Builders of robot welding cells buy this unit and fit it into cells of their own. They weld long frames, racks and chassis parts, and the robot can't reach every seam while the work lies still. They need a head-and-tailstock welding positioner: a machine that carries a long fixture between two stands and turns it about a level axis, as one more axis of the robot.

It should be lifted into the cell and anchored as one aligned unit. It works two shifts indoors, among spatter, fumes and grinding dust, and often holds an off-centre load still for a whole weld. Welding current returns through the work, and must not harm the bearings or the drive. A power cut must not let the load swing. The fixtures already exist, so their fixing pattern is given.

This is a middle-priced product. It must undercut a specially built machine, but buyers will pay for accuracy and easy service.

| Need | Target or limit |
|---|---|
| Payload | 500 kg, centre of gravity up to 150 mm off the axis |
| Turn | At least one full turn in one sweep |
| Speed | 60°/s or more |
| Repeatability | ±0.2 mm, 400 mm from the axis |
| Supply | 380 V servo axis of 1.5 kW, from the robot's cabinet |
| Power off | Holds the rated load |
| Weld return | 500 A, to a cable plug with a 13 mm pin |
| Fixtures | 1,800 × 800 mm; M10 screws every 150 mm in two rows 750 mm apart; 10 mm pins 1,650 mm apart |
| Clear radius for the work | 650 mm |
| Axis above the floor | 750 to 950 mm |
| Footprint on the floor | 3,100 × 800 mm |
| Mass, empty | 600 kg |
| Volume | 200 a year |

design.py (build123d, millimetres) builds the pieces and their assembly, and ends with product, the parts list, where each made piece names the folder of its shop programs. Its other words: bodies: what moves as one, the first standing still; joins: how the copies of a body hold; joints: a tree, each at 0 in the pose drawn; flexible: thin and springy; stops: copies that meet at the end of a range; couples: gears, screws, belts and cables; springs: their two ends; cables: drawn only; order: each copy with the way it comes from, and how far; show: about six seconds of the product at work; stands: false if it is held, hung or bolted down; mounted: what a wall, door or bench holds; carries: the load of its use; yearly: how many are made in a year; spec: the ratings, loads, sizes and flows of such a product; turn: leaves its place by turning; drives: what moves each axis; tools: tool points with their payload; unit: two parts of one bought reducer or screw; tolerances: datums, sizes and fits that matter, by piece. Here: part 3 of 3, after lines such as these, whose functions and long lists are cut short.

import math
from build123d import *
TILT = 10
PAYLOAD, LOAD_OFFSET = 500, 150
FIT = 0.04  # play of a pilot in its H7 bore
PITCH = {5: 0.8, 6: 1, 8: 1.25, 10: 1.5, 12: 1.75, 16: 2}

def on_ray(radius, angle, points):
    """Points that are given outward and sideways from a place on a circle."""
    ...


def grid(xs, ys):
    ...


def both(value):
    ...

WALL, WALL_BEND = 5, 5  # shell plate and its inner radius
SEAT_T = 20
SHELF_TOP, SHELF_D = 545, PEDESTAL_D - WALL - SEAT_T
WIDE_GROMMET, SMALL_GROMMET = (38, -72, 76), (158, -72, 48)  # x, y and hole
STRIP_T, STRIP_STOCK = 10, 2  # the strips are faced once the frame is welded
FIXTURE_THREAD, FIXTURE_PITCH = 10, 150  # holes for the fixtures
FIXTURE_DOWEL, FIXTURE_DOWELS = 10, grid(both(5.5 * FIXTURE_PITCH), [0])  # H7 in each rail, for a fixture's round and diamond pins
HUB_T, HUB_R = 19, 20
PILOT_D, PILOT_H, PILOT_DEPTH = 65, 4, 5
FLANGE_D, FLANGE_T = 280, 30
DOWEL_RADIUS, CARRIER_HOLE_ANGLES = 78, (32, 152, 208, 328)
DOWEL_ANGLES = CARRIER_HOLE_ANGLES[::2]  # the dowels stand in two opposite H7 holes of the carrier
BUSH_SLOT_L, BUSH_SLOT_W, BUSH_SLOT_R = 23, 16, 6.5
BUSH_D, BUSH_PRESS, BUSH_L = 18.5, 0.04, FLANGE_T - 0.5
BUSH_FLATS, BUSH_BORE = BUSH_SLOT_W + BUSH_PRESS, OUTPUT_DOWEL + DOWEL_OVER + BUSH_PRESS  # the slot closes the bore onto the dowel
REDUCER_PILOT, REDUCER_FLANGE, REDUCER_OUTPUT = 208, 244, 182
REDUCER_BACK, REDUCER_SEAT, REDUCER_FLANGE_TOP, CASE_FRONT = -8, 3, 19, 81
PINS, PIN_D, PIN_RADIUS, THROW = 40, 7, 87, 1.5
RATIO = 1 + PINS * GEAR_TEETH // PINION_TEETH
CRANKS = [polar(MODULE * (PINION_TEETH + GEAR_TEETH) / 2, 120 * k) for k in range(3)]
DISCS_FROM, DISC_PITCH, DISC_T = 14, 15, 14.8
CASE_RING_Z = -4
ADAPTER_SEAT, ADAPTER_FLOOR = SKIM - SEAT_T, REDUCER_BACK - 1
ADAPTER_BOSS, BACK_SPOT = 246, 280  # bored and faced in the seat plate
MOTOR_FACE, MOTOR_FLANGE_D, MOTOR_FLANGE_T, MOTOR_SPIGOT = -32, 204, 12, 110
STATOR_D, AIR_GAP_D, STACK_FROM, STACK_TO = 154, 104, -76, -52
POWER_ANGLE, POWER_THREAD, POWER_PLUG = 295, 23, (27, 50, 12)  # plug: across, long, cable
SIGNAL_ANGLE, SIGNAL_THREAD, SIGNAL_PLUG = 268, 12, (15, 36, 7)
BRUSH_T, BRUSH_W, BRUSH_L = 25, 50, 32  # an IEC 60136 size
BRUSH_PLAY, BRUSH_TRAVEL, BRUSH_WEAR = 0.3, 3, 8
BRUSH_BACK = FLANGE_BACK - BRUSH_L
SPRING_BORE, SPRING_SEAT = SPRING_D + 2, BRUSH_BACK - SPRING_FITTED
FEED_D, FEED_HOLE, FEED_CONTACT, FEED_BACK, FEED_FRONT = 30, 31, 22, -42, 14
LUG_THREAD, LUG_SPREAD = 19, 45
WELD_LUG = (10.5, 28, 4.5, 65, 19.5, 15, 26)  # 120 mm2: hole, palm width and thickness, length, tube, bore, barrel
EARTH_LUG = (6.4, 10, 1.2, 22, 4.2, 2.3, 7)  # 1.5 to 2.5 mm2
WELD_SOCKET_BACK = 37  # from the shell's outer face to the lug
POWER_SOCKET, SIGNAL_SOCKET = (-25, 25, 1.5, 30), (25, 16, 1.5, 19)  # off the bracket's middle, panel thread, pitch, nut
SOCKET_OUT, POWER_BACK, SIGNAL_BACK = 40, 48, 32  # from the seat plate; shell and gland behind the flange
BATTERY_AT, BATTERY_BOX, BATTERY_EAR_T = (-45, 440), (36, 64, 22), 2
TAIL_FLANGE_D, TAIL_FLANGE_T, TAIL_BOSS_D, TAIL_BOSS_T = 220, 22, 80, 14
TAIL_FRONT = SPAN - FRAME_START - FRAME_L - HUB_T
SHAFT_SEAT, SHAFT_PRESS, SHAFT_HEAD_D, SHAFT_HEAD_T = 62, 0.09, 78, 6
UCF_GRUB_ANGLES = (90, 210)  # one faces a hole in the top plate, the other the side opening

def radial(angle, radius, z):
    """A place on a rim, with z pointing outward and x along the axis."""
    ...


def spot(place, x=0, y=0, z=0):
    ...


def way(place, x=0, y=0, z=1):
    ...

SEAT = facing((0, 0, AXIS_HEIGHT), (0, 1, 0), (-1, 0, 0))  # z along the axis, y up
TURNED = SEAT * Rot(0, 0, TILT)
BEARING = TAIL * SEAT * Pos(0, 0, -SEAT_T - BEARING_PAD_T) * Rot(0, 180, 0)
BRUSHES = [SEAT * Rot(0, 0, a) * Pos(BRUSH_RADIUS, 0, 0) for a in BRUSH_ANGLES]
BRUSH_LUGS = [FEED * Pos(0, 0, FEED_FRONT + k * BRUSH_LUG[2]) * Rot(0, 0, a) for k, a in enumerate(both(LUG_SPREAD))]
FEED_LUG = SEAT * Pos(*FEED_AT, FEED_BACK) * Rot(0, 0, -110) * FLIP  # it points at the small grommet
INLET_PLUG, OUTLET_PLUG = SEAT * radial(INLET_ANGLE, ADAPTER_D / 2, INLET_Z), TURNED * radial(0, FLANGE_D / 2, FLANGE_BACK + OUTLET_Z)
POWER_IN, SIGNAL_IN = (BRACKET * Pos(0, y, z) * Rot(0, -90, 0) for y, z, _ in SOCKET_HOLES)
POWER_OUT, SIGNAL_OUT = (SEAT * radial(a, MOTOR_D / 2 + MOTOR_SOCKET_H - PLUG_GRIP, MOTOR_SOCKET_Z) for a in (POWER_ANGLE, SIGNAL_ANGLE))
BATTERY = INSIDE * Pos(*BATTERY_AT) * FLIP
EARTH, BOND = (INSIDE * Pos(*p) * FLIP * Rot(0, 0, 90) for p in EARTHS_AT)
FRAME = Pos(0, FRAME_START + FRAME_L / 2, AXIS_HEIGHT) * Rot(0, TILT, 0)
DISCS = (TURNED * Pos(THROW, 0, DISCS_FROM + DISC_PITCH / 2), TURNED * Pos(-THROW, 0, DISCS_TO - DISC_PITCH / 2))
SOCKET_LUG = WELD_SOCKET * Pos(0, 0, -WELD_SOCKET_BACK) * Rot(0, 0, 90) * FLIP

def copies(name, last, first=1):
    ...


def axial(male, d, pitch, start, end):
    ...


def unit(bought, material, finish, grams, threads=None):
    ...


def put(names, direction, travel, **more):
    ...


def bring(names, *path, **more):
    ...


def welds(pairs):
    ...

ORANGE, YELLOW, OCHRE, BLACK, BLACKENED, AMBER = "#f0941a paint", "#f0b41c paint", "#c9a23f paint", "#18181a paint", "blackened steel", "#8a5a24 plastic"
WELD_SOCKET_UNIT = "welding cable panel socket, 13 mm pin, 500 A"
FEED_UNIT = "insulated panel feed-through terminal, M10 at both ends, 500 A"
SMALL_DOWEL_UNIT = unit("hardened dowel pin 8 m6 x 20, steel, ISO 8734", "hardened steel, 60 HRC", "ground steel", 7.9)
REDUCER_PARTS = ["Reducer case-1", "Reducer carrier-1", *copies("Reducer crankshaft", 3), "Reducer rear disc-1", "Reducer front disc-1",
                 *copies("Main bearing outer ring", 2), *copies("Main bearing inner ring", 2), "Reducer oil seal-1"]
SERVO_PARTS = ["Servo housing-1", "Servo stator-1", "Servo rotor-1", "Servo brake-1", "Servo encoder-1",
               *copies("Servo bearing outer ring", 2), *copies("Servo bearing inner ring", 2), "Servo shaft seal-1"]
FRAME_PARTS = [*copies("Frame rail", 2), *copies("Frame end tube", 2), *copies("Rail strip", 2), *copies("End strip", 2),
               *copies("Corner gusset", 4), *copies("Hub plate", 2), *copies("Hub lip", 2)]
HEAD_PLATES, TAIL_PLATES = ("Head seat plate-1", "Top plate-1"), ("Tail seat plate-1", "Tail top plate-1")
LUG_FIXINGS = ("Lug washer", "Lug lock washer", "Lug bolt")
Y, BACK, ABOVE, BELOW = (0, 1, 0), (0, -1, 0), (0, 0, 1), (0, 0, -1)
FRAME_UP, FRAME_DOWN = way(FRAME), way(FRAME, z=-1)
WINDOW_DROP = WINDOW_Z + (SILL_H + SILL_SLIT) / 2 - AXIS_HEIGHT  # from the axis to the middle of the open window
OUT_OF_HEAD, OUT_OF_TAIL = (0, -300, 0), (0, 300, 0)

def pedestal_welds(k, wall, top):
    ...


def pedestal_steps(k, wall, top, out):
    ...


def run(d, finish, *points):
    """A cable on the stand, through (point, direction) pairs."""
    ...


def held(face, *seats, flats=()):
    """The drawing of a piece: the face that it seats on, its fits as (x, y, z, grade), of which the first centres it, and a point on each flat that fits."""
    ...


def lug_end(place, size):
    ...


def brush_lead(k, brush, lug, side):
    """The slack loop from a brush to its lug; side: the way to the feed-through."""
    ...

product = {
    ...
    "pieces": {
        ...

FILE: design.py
        "Encoder socket nut": unit("panel nut M16x1.5", "brass", "nickel", 4, axial(False, *SIGNAL_SOCKET[1:3], 0, 4)),
        "Weld socket": unit(WELD_SOCKET_UNIT, "bakelite", "#6e2018 plastic", 90, axial(True, 40, 1.5, -27, -WALL)),
        "Weld socket contact": unit(WELD_SOCKET_UNIT, "brass", "brass", 140, axial(False, 10, PITCH[10], -WELD_SOCKET_BACK, LUG_THREAD - WELD_SOCKET_BACK)),
        "Weld socket nut": unit("panel nut M40x1.5, insulating", "bakelite", "black plastic", 35, axial(False, 40, 1.5, 0, 12)),
        "Earth brush": unit("copper-graphite earthing brush 25 x 50 x 32, 250 A, with a sleeved 70 mm2 lead and a keeper groove", "copper-graphite", "copper", 230),
        "Feed-through": unit(FEED_UNIT, "PA6-GF30", "black plastic", 35),
        "Feed-through contact": unit(FEED_UNIT, "brass", "brass", 155,
                                     axial(False, 10, PITCH[10], FEED_BACK, FEED_BACK + LUG_THREAD) + axial(False, 10, PITCH[10], FEED_FRONT, FEED_FRONT - LUG_THREAD)),
        "Terminal boot": unit("insulating rubber boot for a 30 mm terminal body and a 120 mm2 ring terminal, cable 20 mm", "rubber", "black rubber", 36),
        "Brush lug": unit("bare ring terminal 70 mm2, M10", "copper, tinned", "tin", 32),
        "Weld cable lug": unit("bare ring terminal 120 mm2, M10", "copper, tinned", "tin", 65),
        "Protective earth lug": unit("bare ring terminal 1.5 to 2.5 mm2, M6", "copper, tinned", "tin", 1.6),
        "Lug lock washer": unit("spring lock washer M10, DIN 127 B, 10.2 x 18.1 x 2.2", "spring steel", "zinc steel", 3),
        "Protective earth lock washer": unit("spring lock washer M6, DIN 7980, square section, 6.1 x 9.9 x 1.6", "spring steel", "zinc steel", 0.6),
        "Encoder battery box": unit("encoder backup battery box with lid, 2 x 3.6 V lithium primary cell", "ABS", "black plastic", 70),
        "Wide grommet": {**unit("rubber grommet for a 76 mm hole, 76 x 44, 5 mm panel", "rubber", "black rubber", 45), "flexible": True},
        "Small grommet": {**unit("rubber grommet for a 48 mm hole, 48 x 28, 5 mm panel", "rubber", "black rubber", 20), "flexible": True},
        "Blind grommet": {**unit("rubber grommet, blind, for a 54 mm hole, 5 mm panel", "rubber", "black rubber", 11), "flexible": True},
        "Top grommet": {**unit("rubber grommet, blind, for a 20 mm hole, 12 mm panel", "rubber", "black rubber", 3), "flexible": True},
        "Bolt cap": unit("push-in cover cap for an M12 socket cap screw, 20 across", "HDPE", "black plastic", 0.8),

        "Deck screw": {"bought": "ISO7380 M5x10", "finish": "brass"}, "Bracket screw": {"bought": "ISO7380 M6x10"},
        "Cover screw": {"bought": "ISO7380 M5x8", "finish": "brass"}, "Fitting screw": {"bought": "ISO7380 M5x8"}, "Mastering screw": {"bought": "ISO4762 M8x20", "finish": BLACKENED},
        "Foot bolt": {"bought": "ISO4762 M12x30", "finish": BLACKENED}, "Foot washer": {"bought": "ISO7089 M12", "finish": BLACKENED},
        "Hub bolt": {"bought": "ISO4762 M12x40", "finish": BLACKENED}, "Hub washer": {"bought": "ISO7089 M12", "finish": BLACKENED},
        "Flange bolt": {"bought": "ISO4762 M12x40", "finish": BLACKENED}, "Adapter screw": {"bought": "ISO4762 M8x35", "finish": BLACKENED},
        "Reducer bolt": {"bought": "ISO4762 M10x35", "finish": BLACKENED}, "Motor bolt": {"bought": "ISO4762 M8x25", "finish": BLACKENED},
        "Bearing bolt": {"bought": "ISO4762 M16x45", "finish": BLACKENED}, "Bearing washer": {"bought": "ISO7089 M16"},
        "Holder screw": {"bought": "ISO4762 M8x65", "finish": BLACKENED}, "Holder washer": {"bought": "ISO7089 M8"},
        "Keeper screw": {"bought": "ISO7380 M6x10"}, "Feed-through screw": {"bought": "ISO4762 M6x16"},
        "Lug bolt": {"bought": "ISO4017 M10x25"}, "Lug washer": {"bought": "ISO7089 M10"}, "Protective earth screw": {"bought": "ISO4762 M6x12"},

        "Input gear set screw": {"bought": "ISO4026 M6x6"}, "Tail bearing grub screw": {"bought": "ISO4026 M10x8"},
        "Foot dowel": {"bought": "ISO2338 16x24"}, "Adapter dowel": SMALL_DOWEL_UNIT, "Mastering dowel": SMALL_DOWEL_UNIT,
        "Output dowel": unit("hardened dowel pin 12 m6 x 40, steel, ISO 8734", "hardened steel, 60 HRC", "ground steel", 35.5),
        "Hub dowel": unit("pull dowel ISO 8735, 10 m6 x 32, hardened, with M6 extraction thread", "steel", "bright steel", 17),
    },
    "bodies": {
        "stand": ["Base rail-1"],
        "frame": [*FRAME_PARTS, *copies("Hub washer", 12), *copies("Hub bolt", 12), *copies("Hub dowel", 2),
                  "Reducer carrier-1", *copies("Main bearing inner ring", 2), "Output O-ring-1", *copies("Bolt O-ring", 11), "Port O-ring-1", "Flange insulator-1",
                  "Head flange-1", "Grease plug-2", *copies("Output dowel", 2), *copies("Dowel bush", 2), *copies("Bolt cup", 3), *copies("Clamp plate", 3),
                  *copies("Bolt collar", 9), *copies("Flange bolt", 9), *copies("Bolt cap", 9),
                  "Tail flange-1", "Tail shaft-1", "Tail bearing inner ring-1", *copies("Tail bearing grub screw", 2)],
        "rotor": ["Servo rotor-1", *copies("Servo bearing inner ring", 2), "Motor key-1", "Reducer input gear-1", "Input gear set screw-1"],
        **{f"crank {k}": [f"Reducer crankshaft-{k}"] for k in (1, 2, 3)},
        "rear disc": ["Reducer rear disc-1"],
        "front disc": ["Reducer front disc-1"],
        **{f"brush {k}": [f"Earth brush-{k}"] for k in (1, 2)},
    },
    # The welds are MAG fillets, mitre butts and flare seams, and the fixture strips are stitched.
    # A hub plate is welded to its tube all round before the strip covers the lower seam. The beads are not drawn
    # Thread lock goes on the adapter screws (35 N m), reducer bolts (60 N m), flange bolts (80 N m: 80 MPa across the layers of the cups),
    # hub bolts (100 N m), bearing bolts (60 N m), motor bolts, holder, keeper and mastering screws, and the set screws.
    # The output dowels clock the head flange, and carry the drive's peak should its bolts slip.
    "joins": [
        *welds(grid(copies("Base rail", 2), copies("Base end tube", 2) + copies("Base cross tube", 5) + copies("Base pad", 2))),
        *welds((f"Base pad-{k}", f"{tube}-{k}") for k in (1, 2) for tube in ("Base end tube", "Base cross tube")),
        *welds((f"{part}-{k}", f"Base rail-{(k + 2) // 3}") for k in range(1, 7) for part in ("Anchor plate", "Anchor gusset")),
        *welds((f"Anchor gusset-{k}", f"Anchor plate-{k}") for k in range(1, 7)),
        *pedestal_welds(1, *HEAD_PLATES), *pedestal_welds(2, *TAIL_PLATES),
        *welds(grid(copies("Frame rail", 2), copies("Frame end tube", 2))),
        *welds((f"{a}-{k}", f"{b}-{k}") for k in (1, 2) for a, b in (("Rail strip", "Frame rail"), ("End strip", "Frame end tube"), ("Hub plate", "Frame end tube"))),
        *welds((f"Corner gusset-{k}", other) for k, rail in zip(range(1, 5), (2, 1, 1, 2)) for other in (f"End strip-{(k + 1) // 2}", f"Rail strip-{rail}")),
        *welds((f"Hub lip-{k}", f"{other}-{k}") for k in (1, 2) for other in ("Hub plate", "Frame end tube")),
        *[[f"Foot dowel-{k}", f"Base pad-{(k + 1) // 2}", "press"] for k in range(1, 5)],
        ["Hub dowel-1", "Head flange-1", "press"], ["Hub dowel-2", "Tail flange-1", "press"], ["Adapter dowel-1", "Motor adapter-1", "press"],
        *[[pin, "Head seat plate-1", "press"] for pin in copies("Mastering dowel", 2)],
        *[[pin, "Reducer carrier-1", "press"] for pin in copies("Output dowel", 2)],
        *[[bush, "Head flange-1", "press"] for bush in copies("Dowel bush", 2)],
        *[[f"Bolt cap-{k}", f"Flange bolt-{k}", "press"] for k in range(1, 10)],
        ["Tail shaft-1", "Tail flange-1", "press"],
        ["Terminal boot-1", "Feed-through-1", "press"],
        ["Top grommet-1", "Tail top plate-1", "snap"], ["Wide grommet-1", "Shelf-1", "snap"], ["Small grommet-1", "Shelf-1", "snap"],
        *[[f"Blind grommet-{k}", f"Pedestal shell-{shell}", "snap"] for k, shell in ((1, 2), (2, 2), (3, 1))],
    ],
    # The turn has no hard stop, and no cable crosses it; its ends, a whole turn each way from level, are set in the amplifier.
    "joints": [
        {"name": "turn", "type": "hinge", "on": "stand", "moves": "frame", "at": spot(SEAT, z=DISCS_FROM + DISC_PITCH), "axis": Y, "range": [-360 - TILT, 360 - TILT]},
        {"name": "rotor", "type": "hinge", "on": "stand", "moves": "rotor", "at": spot(SEAT, z=(STACK_FROM + STACK_TO) / 2), "axis": Y},
        *[{"name": f"crank {k}", "type": "hinge", "on": "frame", "moves": f"crank {k}", "at": spot(TURNED, *p, DISCS_FROM + DISC_PITCH), "axis": Y} for k, p in enumerate(CRANKS, 1)],
        *[{"name": name, "type": "hinge", "on": "crank 1", "moves": name, "at": spot(disc, *CRANKS[0]), "axis": Y} for name, disc in zip(("rear disc", "front disc"), DISCS)],
        *[{"name": f"brush {k}", "type": "slide", "on": "stand", "moves": f"brush {k}", "at": spot(b, z=BRUSH_BACK + BRUSH_L / 2), "axis": Y, "range": [-BRUSH_TRAVEL, 0]}
          for k, b in enumerate(BRUSHES, 1)],
    ],
    # Each brush carries 20 A/cm2. It is pressed on the flange by 40 N, and by 33 N after its 8 mm of wear; it goes back only for fitting.
    "stops": [{"joint": f"brush {k}", "at": at, "between": [f"Earth brush-{k}", other]} for k in (1, 2) for at, other in ((-BRUSH_TRAVEL, f"Brush holder-{k}"), (0, "Head flange-1"))],
    "springs": [{"copy": f"Brush spring-{k}", "from": ["stand", spot(b, z=SPRING_SEAT)], "to": [f"brush {k}", spot(b, z=BRUSH_BACK)]} for k, b in enumerate(BRUSHES, 1)],
    "couples": [
        {"follows": "rotor", "drive": "turn", "ratio": RATIO, "between": ["Reducer input gear-1", "Reducer carrier-1"], "unit": True},
        *[{"follows": f"crank {k}", "drive": "turn", "ratio": -PINS, "between": [f"Reducer crankshaft-{k}", "Reducer carrier-1"], "unit": True} for k in (1, 2, 3)],
        *[{"follows": name, "drive": "turn", "ratio": PINS, "between": [f"Reducer {name}-1", "Reducer carrier-1"], "unit": True} for name in ("rear disc", "front disc")],
    ],
    # 7.16 N m x 161 at 80%; the amplifier holds the peak to the reducer's; 2000 rpm / 161; the brake holds 15 N m x 161
    "drives": [{"joint": "turn", "by": ["Servo stator-1", "Servo rotor-1"], "rated": 920, "peak": 2695, "speed": 74, "brake": True}],
    # The work is bolted to the fixture strips through its own fixture, and is given as one point 150 off the axis
    "tools": [{"on": "Frame rail-1", "at": spot(FRAME, -LOAD_OFFSET), "payload_kg": PAYLOAD}],
    "carries": [{"on": copies("Frame rail", 2), "newtons": round(PAYLOAD * 9.81)}],
    # The amplifier, its breaker and the stop circuit are in the robot's cabinet; its emergency stop cuts the motor rail and drops the brake.
    # The cabinet's two cables come in by the head's left port and plug in behind the access panel.
    # Motor: amplifier, 3 x 380 V, 4.5 A rated and 13.5 A peak -> Power socket -> black cable, 4 x 1.5 mm2 -> Motor power plug.
    # Brake: the amplifier's brake output, 24 V, 0.8 A -> Power socket -> the 2 x 0.75 mm2 pair of the same cable.
    # Encoder: the amplifier's encoder input, 5 V, 0.2 A -> Encoder socket -> grey cable -> Encoder battery box (3.6 V backup) -> grey cable -> Encoder plug.
    # Protective earth: Power socket -> green and yellow wire, 1.5 mm2 -> Protective earth screw, on bare metal; the second screw takes the site's 16 mm2 bond.
    # Weld return, 500 A: work -> bare strips -> frame -> Head flange -> two Earth brushes -> 70 mm2 each -> Feed-through -> black cable, 120 mm2 -> Weld socket.
    "cables": [
        run(20, "black rubber", (lug_end(FEED_LUG, WELD_LUG), way(FEED_LUG, 1, 0, 0)), ((*SMALL_GROMMET[:2], SHELF_TOP), BELOW), ((125, -125, 400), (-0.4, -0.4, -1)),
            (lug_end(SOCKET_LUG, WELD_LUG), BELOW)),
        run(POWER_PLUG[2], "black rubber", (spot(POWER_OUT, z=POWER_PLUG[1]), way(POWER_OUT)), ((-35, -80, 620), (0.9, 0.1, -1)),
            ((WIDE_GROMMET[0] - 9, WIDE_GROMMET[1], SHELF_TOP), BELOW), (spot(POWER_IN, z=-POWER_BACK), BELOW)),
        run(SIGNAL_PLUG[2], "#c8b8a8 plastic", (spot(SIGNAL_OUT, z=SIGNAL_PLUG[1]), way(SIGNAL_OUT)), ((WIDE_GROMMET[0] + 14, WIDE_GROMMET[1], SHELF_TOP), BELOW),
            (spot(BATTERY, 0, -BATTERY_BOX[1] / 2, BATTERY_BOX[2] / 2), BELOW)),
        run(SIGNAL_PLUG[2], "#c8b8a8 plastic", (spot(BATTERY, 0, BATTERY_BOX[1] / 2, BATTERY_BOX[2] / 2), BELOW), (spot(SIGNAL_IN, z=-SIGNAL_BACK), BELOW)),
        run(3, "#7ab030 plastic", (lug_end(EARTH, EARTH_LUG), BELOW), (spot(POWER_IN, 0, -8, -POWER_BACK), BELOW)),
        *[brush_lead(k, *ends) for k, ends in enumerate(zip(BRUSHES, BRUSH_LUGS, (1, -1)), 1)],
    ],
    "order": [
        {"group": "floor beam", "steps": [
            {"put": ["Base rail-1"]}, put(copies("Base cross tube", 5), ABOVE, 80), put("Base rail-2", (1, 0, 0), 80),
            put("Base end tube-1", BACK, 80), put("Base end tube-2", Y, 80), put(copies("Base pad", 2), ABOVE, 30),
            put(copies("Anchor plate", 6), BELOW, 30), put(copies("Anchor gusset", 6), ABOVE, 100)]},
        {"group": "head pedestal", "steps": pedestal_steps(1, *HEAD_PLATES, BACK)},
        {"group": "tail pedestal", "steps": pedestal_steps(2, *TAIL_PLATES, Y)},
        {"group": "frame", "steps": [
            {"put": ["Frame rail-1"]}, put("Frame end tube-1", BACK, 60), put("Frame end tube-2", Y, 60), put("Frame rail-2", way(FRAME, 1, 0, 0), 60),
            put("Hub plate-1", BACK, 30), put("Hub plate-2", Y, 30), put(copies("Hub lip", 2), FRAME_UP, 80),
            put(copies("Rail strip", 2), FRAME_DOWN, 30), put(copies("End strip", 2), FRAME_DOWN, 90), put(copies("Corner gusset", 4), FRAME_DOWN, 30)]},
        {"put": ["@floor beam"]},
        put(copies("Foot dowel", 4), ABOVE, 30),
        put("Deck-1", ABOVE, 30), put(copies("Deck screw", 12), ABOVE, 40),
        put("@head pedestal", ABOVE, 30), put("@tail pedestal", ABOVE, 30), put(copies("Foot washer", 12), ABOVE, 30), put(copies("Foot bolt", 12), ABOVE, 40),
        put(copies("Eye bolt", 4) + copies("Hoist ring", 2), ABOVE, 30),
        bring("Wide grommet-1", (0, 0, 130), OUT_OF_HEAD), bring("Small grommet-1", (0, 0, 130), (-100, 0, 0), OUT_OF_HEAD),
        put(copies("Mastering dowel", 2), Y, 30),

        {"group": "adapter", "steps": [{"put": ["Motor adapter-1"]}, put("Adapter dowel-1", Y, 40), put("Grease plug-1", way(INLET_PLUG), 20)]},
        bring("@adapter", (0, -30, 0), (0, 0, WINDOW_DROP), OUT_OF_HEAD), put(copies("Adapter screw", 12), Y, 60),
        {"group": "reducer", "steps": [{"put": REDUCER_PARTS}, put(copies("Output dowel", 2), Y, 30), put("Pilot O-ring-1", BACK, 20), put("Output O-ring-1", Y, 30)]},
        put("@reducer", Y, 40), put(copies("Reducer bolt", 12), Y, 130),
        put("Grease nipple-1", BACK, 220),
        {"group": "motor", "steps": [
            {"put": SERVO_PARTS}, put("Motor key-1", way(TURNED, 1, 0, 0), 120), put("Reducer input gear-1", Y, 40), put("Input gear set screw-1", way(TURNED, 0, 1, 0), 120),
            put("Motor O-ring-1", Y, 130), put("Motor power plug-1", way(POWER_OUT), 30), put("Encoder plug-1", way(SIGNAL_OUT), 30)]},
        bring("@motor", (0, -75, 0), (0, -45, 0), (0, 0, -25), OUT_OF_HEAD), put(copies("Motor bolt", 4), BACK, 250),

        put(["Feed-through-1", "Feed-through contact-1"], BACK, 260), put(copies("Feed-through screw", 2), BACK, 220),
        *[put(f"{name}-1", BACK, 220) for name in ("Weld cable lug", *LUG_FIXINGS, "Terminal boot")],
        *[{"group": f"brush {k}", "steps": [{"put": [f"Brush holder-{k}"]}, put(f"Brush spring-{k}", Y, 60), put(f"Earth brush-{k}", Y, 40), put(f"Keeper screw-{k}", way(b, 0, 1, 0), 20)]}
          for k, b in enumerate(BRUSHES, 1)],
        put("@brush 1", Y, 120), put("@brush 2", Y, 120), put(copies("Holder washer", 4), Y, 70), put(copies("Holder screw", 4), Y, 130),
        *[put(name, Y, 120) for name in (*copies("Brush lug", 2), *[f"{name}-3" for name in LUG_FIXINGS])],
        put("Mastering bracket-1", Y, 120), put(copies("Mastering screw", 2), Y, 150),
        {"group": "insulator", "steps": [{"put": ["Flange insulator-1"]}, put(copies("Bolt O-ring", 11), BACK, 20), put("Port O-ring-1", Y, 20)]},
        {"group": "flange", "steps": [{"put": ["Head flange-1"]}, put("Grease plug-2", way(OUTLET_PLUG), 20)]},
        put("@insulator", Y, 50), put("@flange", Y, 50), put(copies("Dowel bush", 2), Y, 40), put(copies("Bolt cup", 3), Y, 50), put(copies("Bolt collar", 9), Y, 50),
        put(copies("Clamp plate", 3), Y, 50), put(copies("Flange bolt", 9), Y, 70), put(copies("Bolt cap", 9), Y, 30),

        bring("Bearing insulator-1", (0, 20, 0), (0, 0, WINDOW_DROP), OUT_OF_TAIL),
        bring(["Tail bearing housing-1", "Tail bearing outer ring-1", "Tail bearing inner ring-1"], (0, 20, 0), (0, 0, WINDOW_DROP), OUT_OF_TAIL),
        *[bring(copies(name, 4), (0, 90, 0), (0, 0, WINDOW_DROP), OUT_OF_TAIL) for name in ("Bearing collar", "Bearing washer", "Bearing bolt")],
        {"group": "tail spindle", "steps": [{"put": ["Tail flange-1"]}, put("Tail shaft-1", BACK, 160)]},
        put("@tail spindle", BACK, 160),
        bring("@frame", (0, PILOT_H + 1, 0), (0, 0, 400), aside={"Tail flange-1": [0, 2 * PILOT_H + 2, 0], "Tail shaft-1": [0, 2 * PILOT_H + 2, 0]}),
        put(copies("Hub washer", 6), Y, 80), put(copies("Hub bolt", 6), Y, 120), put(copies("Hub washer", 12, 7), BACK, 80), put(copies("Hub bolt", 12, 7), BACK, 120),
        put("Hub dowel-1", Y, 100), put("Hub dowel-2", BACK, 100),
        *[put(f"Tail bearing grub screw-{k}", way(BEARING * radial(a, 0, 0)), 240) for k, a in enumerate(UCF_GRUB_ANGLES, 1)], put("Top grommet-1", ABOVE, 30),

        {"group": "sockets", "steps": [{"put": ["Socket bracket-1"]}, put(["Power socket-1", "Encoder socket-1"], BELOW, 60), put(["Power socket nut-1", "Encoder socket nut-1"], ABOVE, 60)]},
        put("@sockets", BACK, 260), put(copies("Bracket screw", 2), BACK, 260),
        put(["Weld socket-1", "Weld socket contact-1"], BACK, 100),
        put("Weld socket nut-1", Y, 240), bring("Weld cable lug-2", (0, 45, 0), (0, 0, 180), OUT_OF_HEAD), *[put(f"{name}-2", Y, 220) for name in LUG_FIXINGS],
        put("Encoder battery box-1", BACK, 260), put(copies("Fitting screw", 2), BACK, 260),
        put("Protective earth lug-1", BACK, 260), *[put(copies(f"Protective earth {name}", 2), BACK, 260) for name in ("lock washer", "screw")],
        put(copies("Blind grommet", 2), Y, 70), put("Blind grommet-3", BACK, 70),
        put("Access panel-1", BACK, 70), put(["Access panel-2", "Window cover-1", "Service cover-1"], Y, 70), put("Side cover-1", (-1, 0, 0), 220), put("Side cover-2", (1, 0, 0), 220),
        put(copies("Cover screw", 8), BACK, 70), put(copies("Cover screw", 16, 9) + copies("Cover screw", 34, 25), Y, 70),
        put(copies("Cover screw", 20, 17), (-1, 0, 0), 220), put(copies("Cover screw", 24, 21), (1, 0, 0), 220),
    ],
    "show": [{"move": {"turn": -TILT}, "seconds": 0.4}, {"move": {"turn": 90 - TILT}, "seconds": 1.3}, {"move": {"turn": 180 - TILT}, "seconds": 1.3},
             {"move": {"turn": 360 - TILT}, "seconds": 2.5}, {"move": {"turn": 315 - TILT}, "seconds": 0.8}],
    "tolerances": {
        "Head seat plate": held((BACK_SPOT / 2 - 2, 0, ADAPTER_SEAT), (ADAPTER_BOSS / 2, 0, -SEAT_T / 2, "H8")),
        "Motor adapter": held((REDUCER_FLANGE / 2 - 4, 0, REDUCER_SEAT), (REDUCER_PILOT / 2, 0, CASE_RING_Z, "H7"), (MOTOR_SPIGOT / 2, 0, ADAPTER_SEAT, "H7")),
        "Rail strip": held((FIXTURE_PITCH / 2, 0, -STRIP_T / 2), *[(x, y, 0, "H7") for x, y in FIXTURE_DOWELS]),
        "Head flange": held((FLANGE_D / 2 - 4, 0, FLANGE_T), ((PILOT_D - FIT) / 2, 0, FLANGE_T + PILOT_H / 2, "h7"), (PILOT_D / 2, 0, PILOT_DEPTH / 2, "H7"),
                            flats=[(*p, FLANGE_T / 2) for a in DOWEL_ANGLES for p in on_ray(DOWEL_RADIUS, a, grid([0], both(BUSH_SLOT_W / 2)))]),
        "Dowel bush": held(((BUSH_BORE + BUSH_D) / 4, 0, 0), (BUSH_BORE / 2, 0, BUSH_L / 2, "H7"), flats=[(0, y, BUSH_L / 2) for y in both(BUSH_FLATS / 2)]),
        "Hub plate": held((PILOT_D, 0, HUB_T), (PILOT_D / 2, 0, HUB_T - PILOT_DEPTH / 2, "H7")),
        "Tail flange": held((TAIL_FLANGE_D / 2 - 4, 0, TAIL_FRONT), (SHAFT_SEAT / 2, 0, TAIL_FRONT - TAIL_FLANGE_T, "H7")),
        "together": [["Mastering bracket", "Head seat plate"]],
    },
    "stands": False,
    "mounted": copies("Anchor plate", 6),
    "spec": {"grams": 500000, "volts": 380, "watts": 1500, "loads": [{"joint": "turn", "newton_metres": round(PAYLOAD * 9.81 * LOAD_OFFSET / 1000)}]},
}
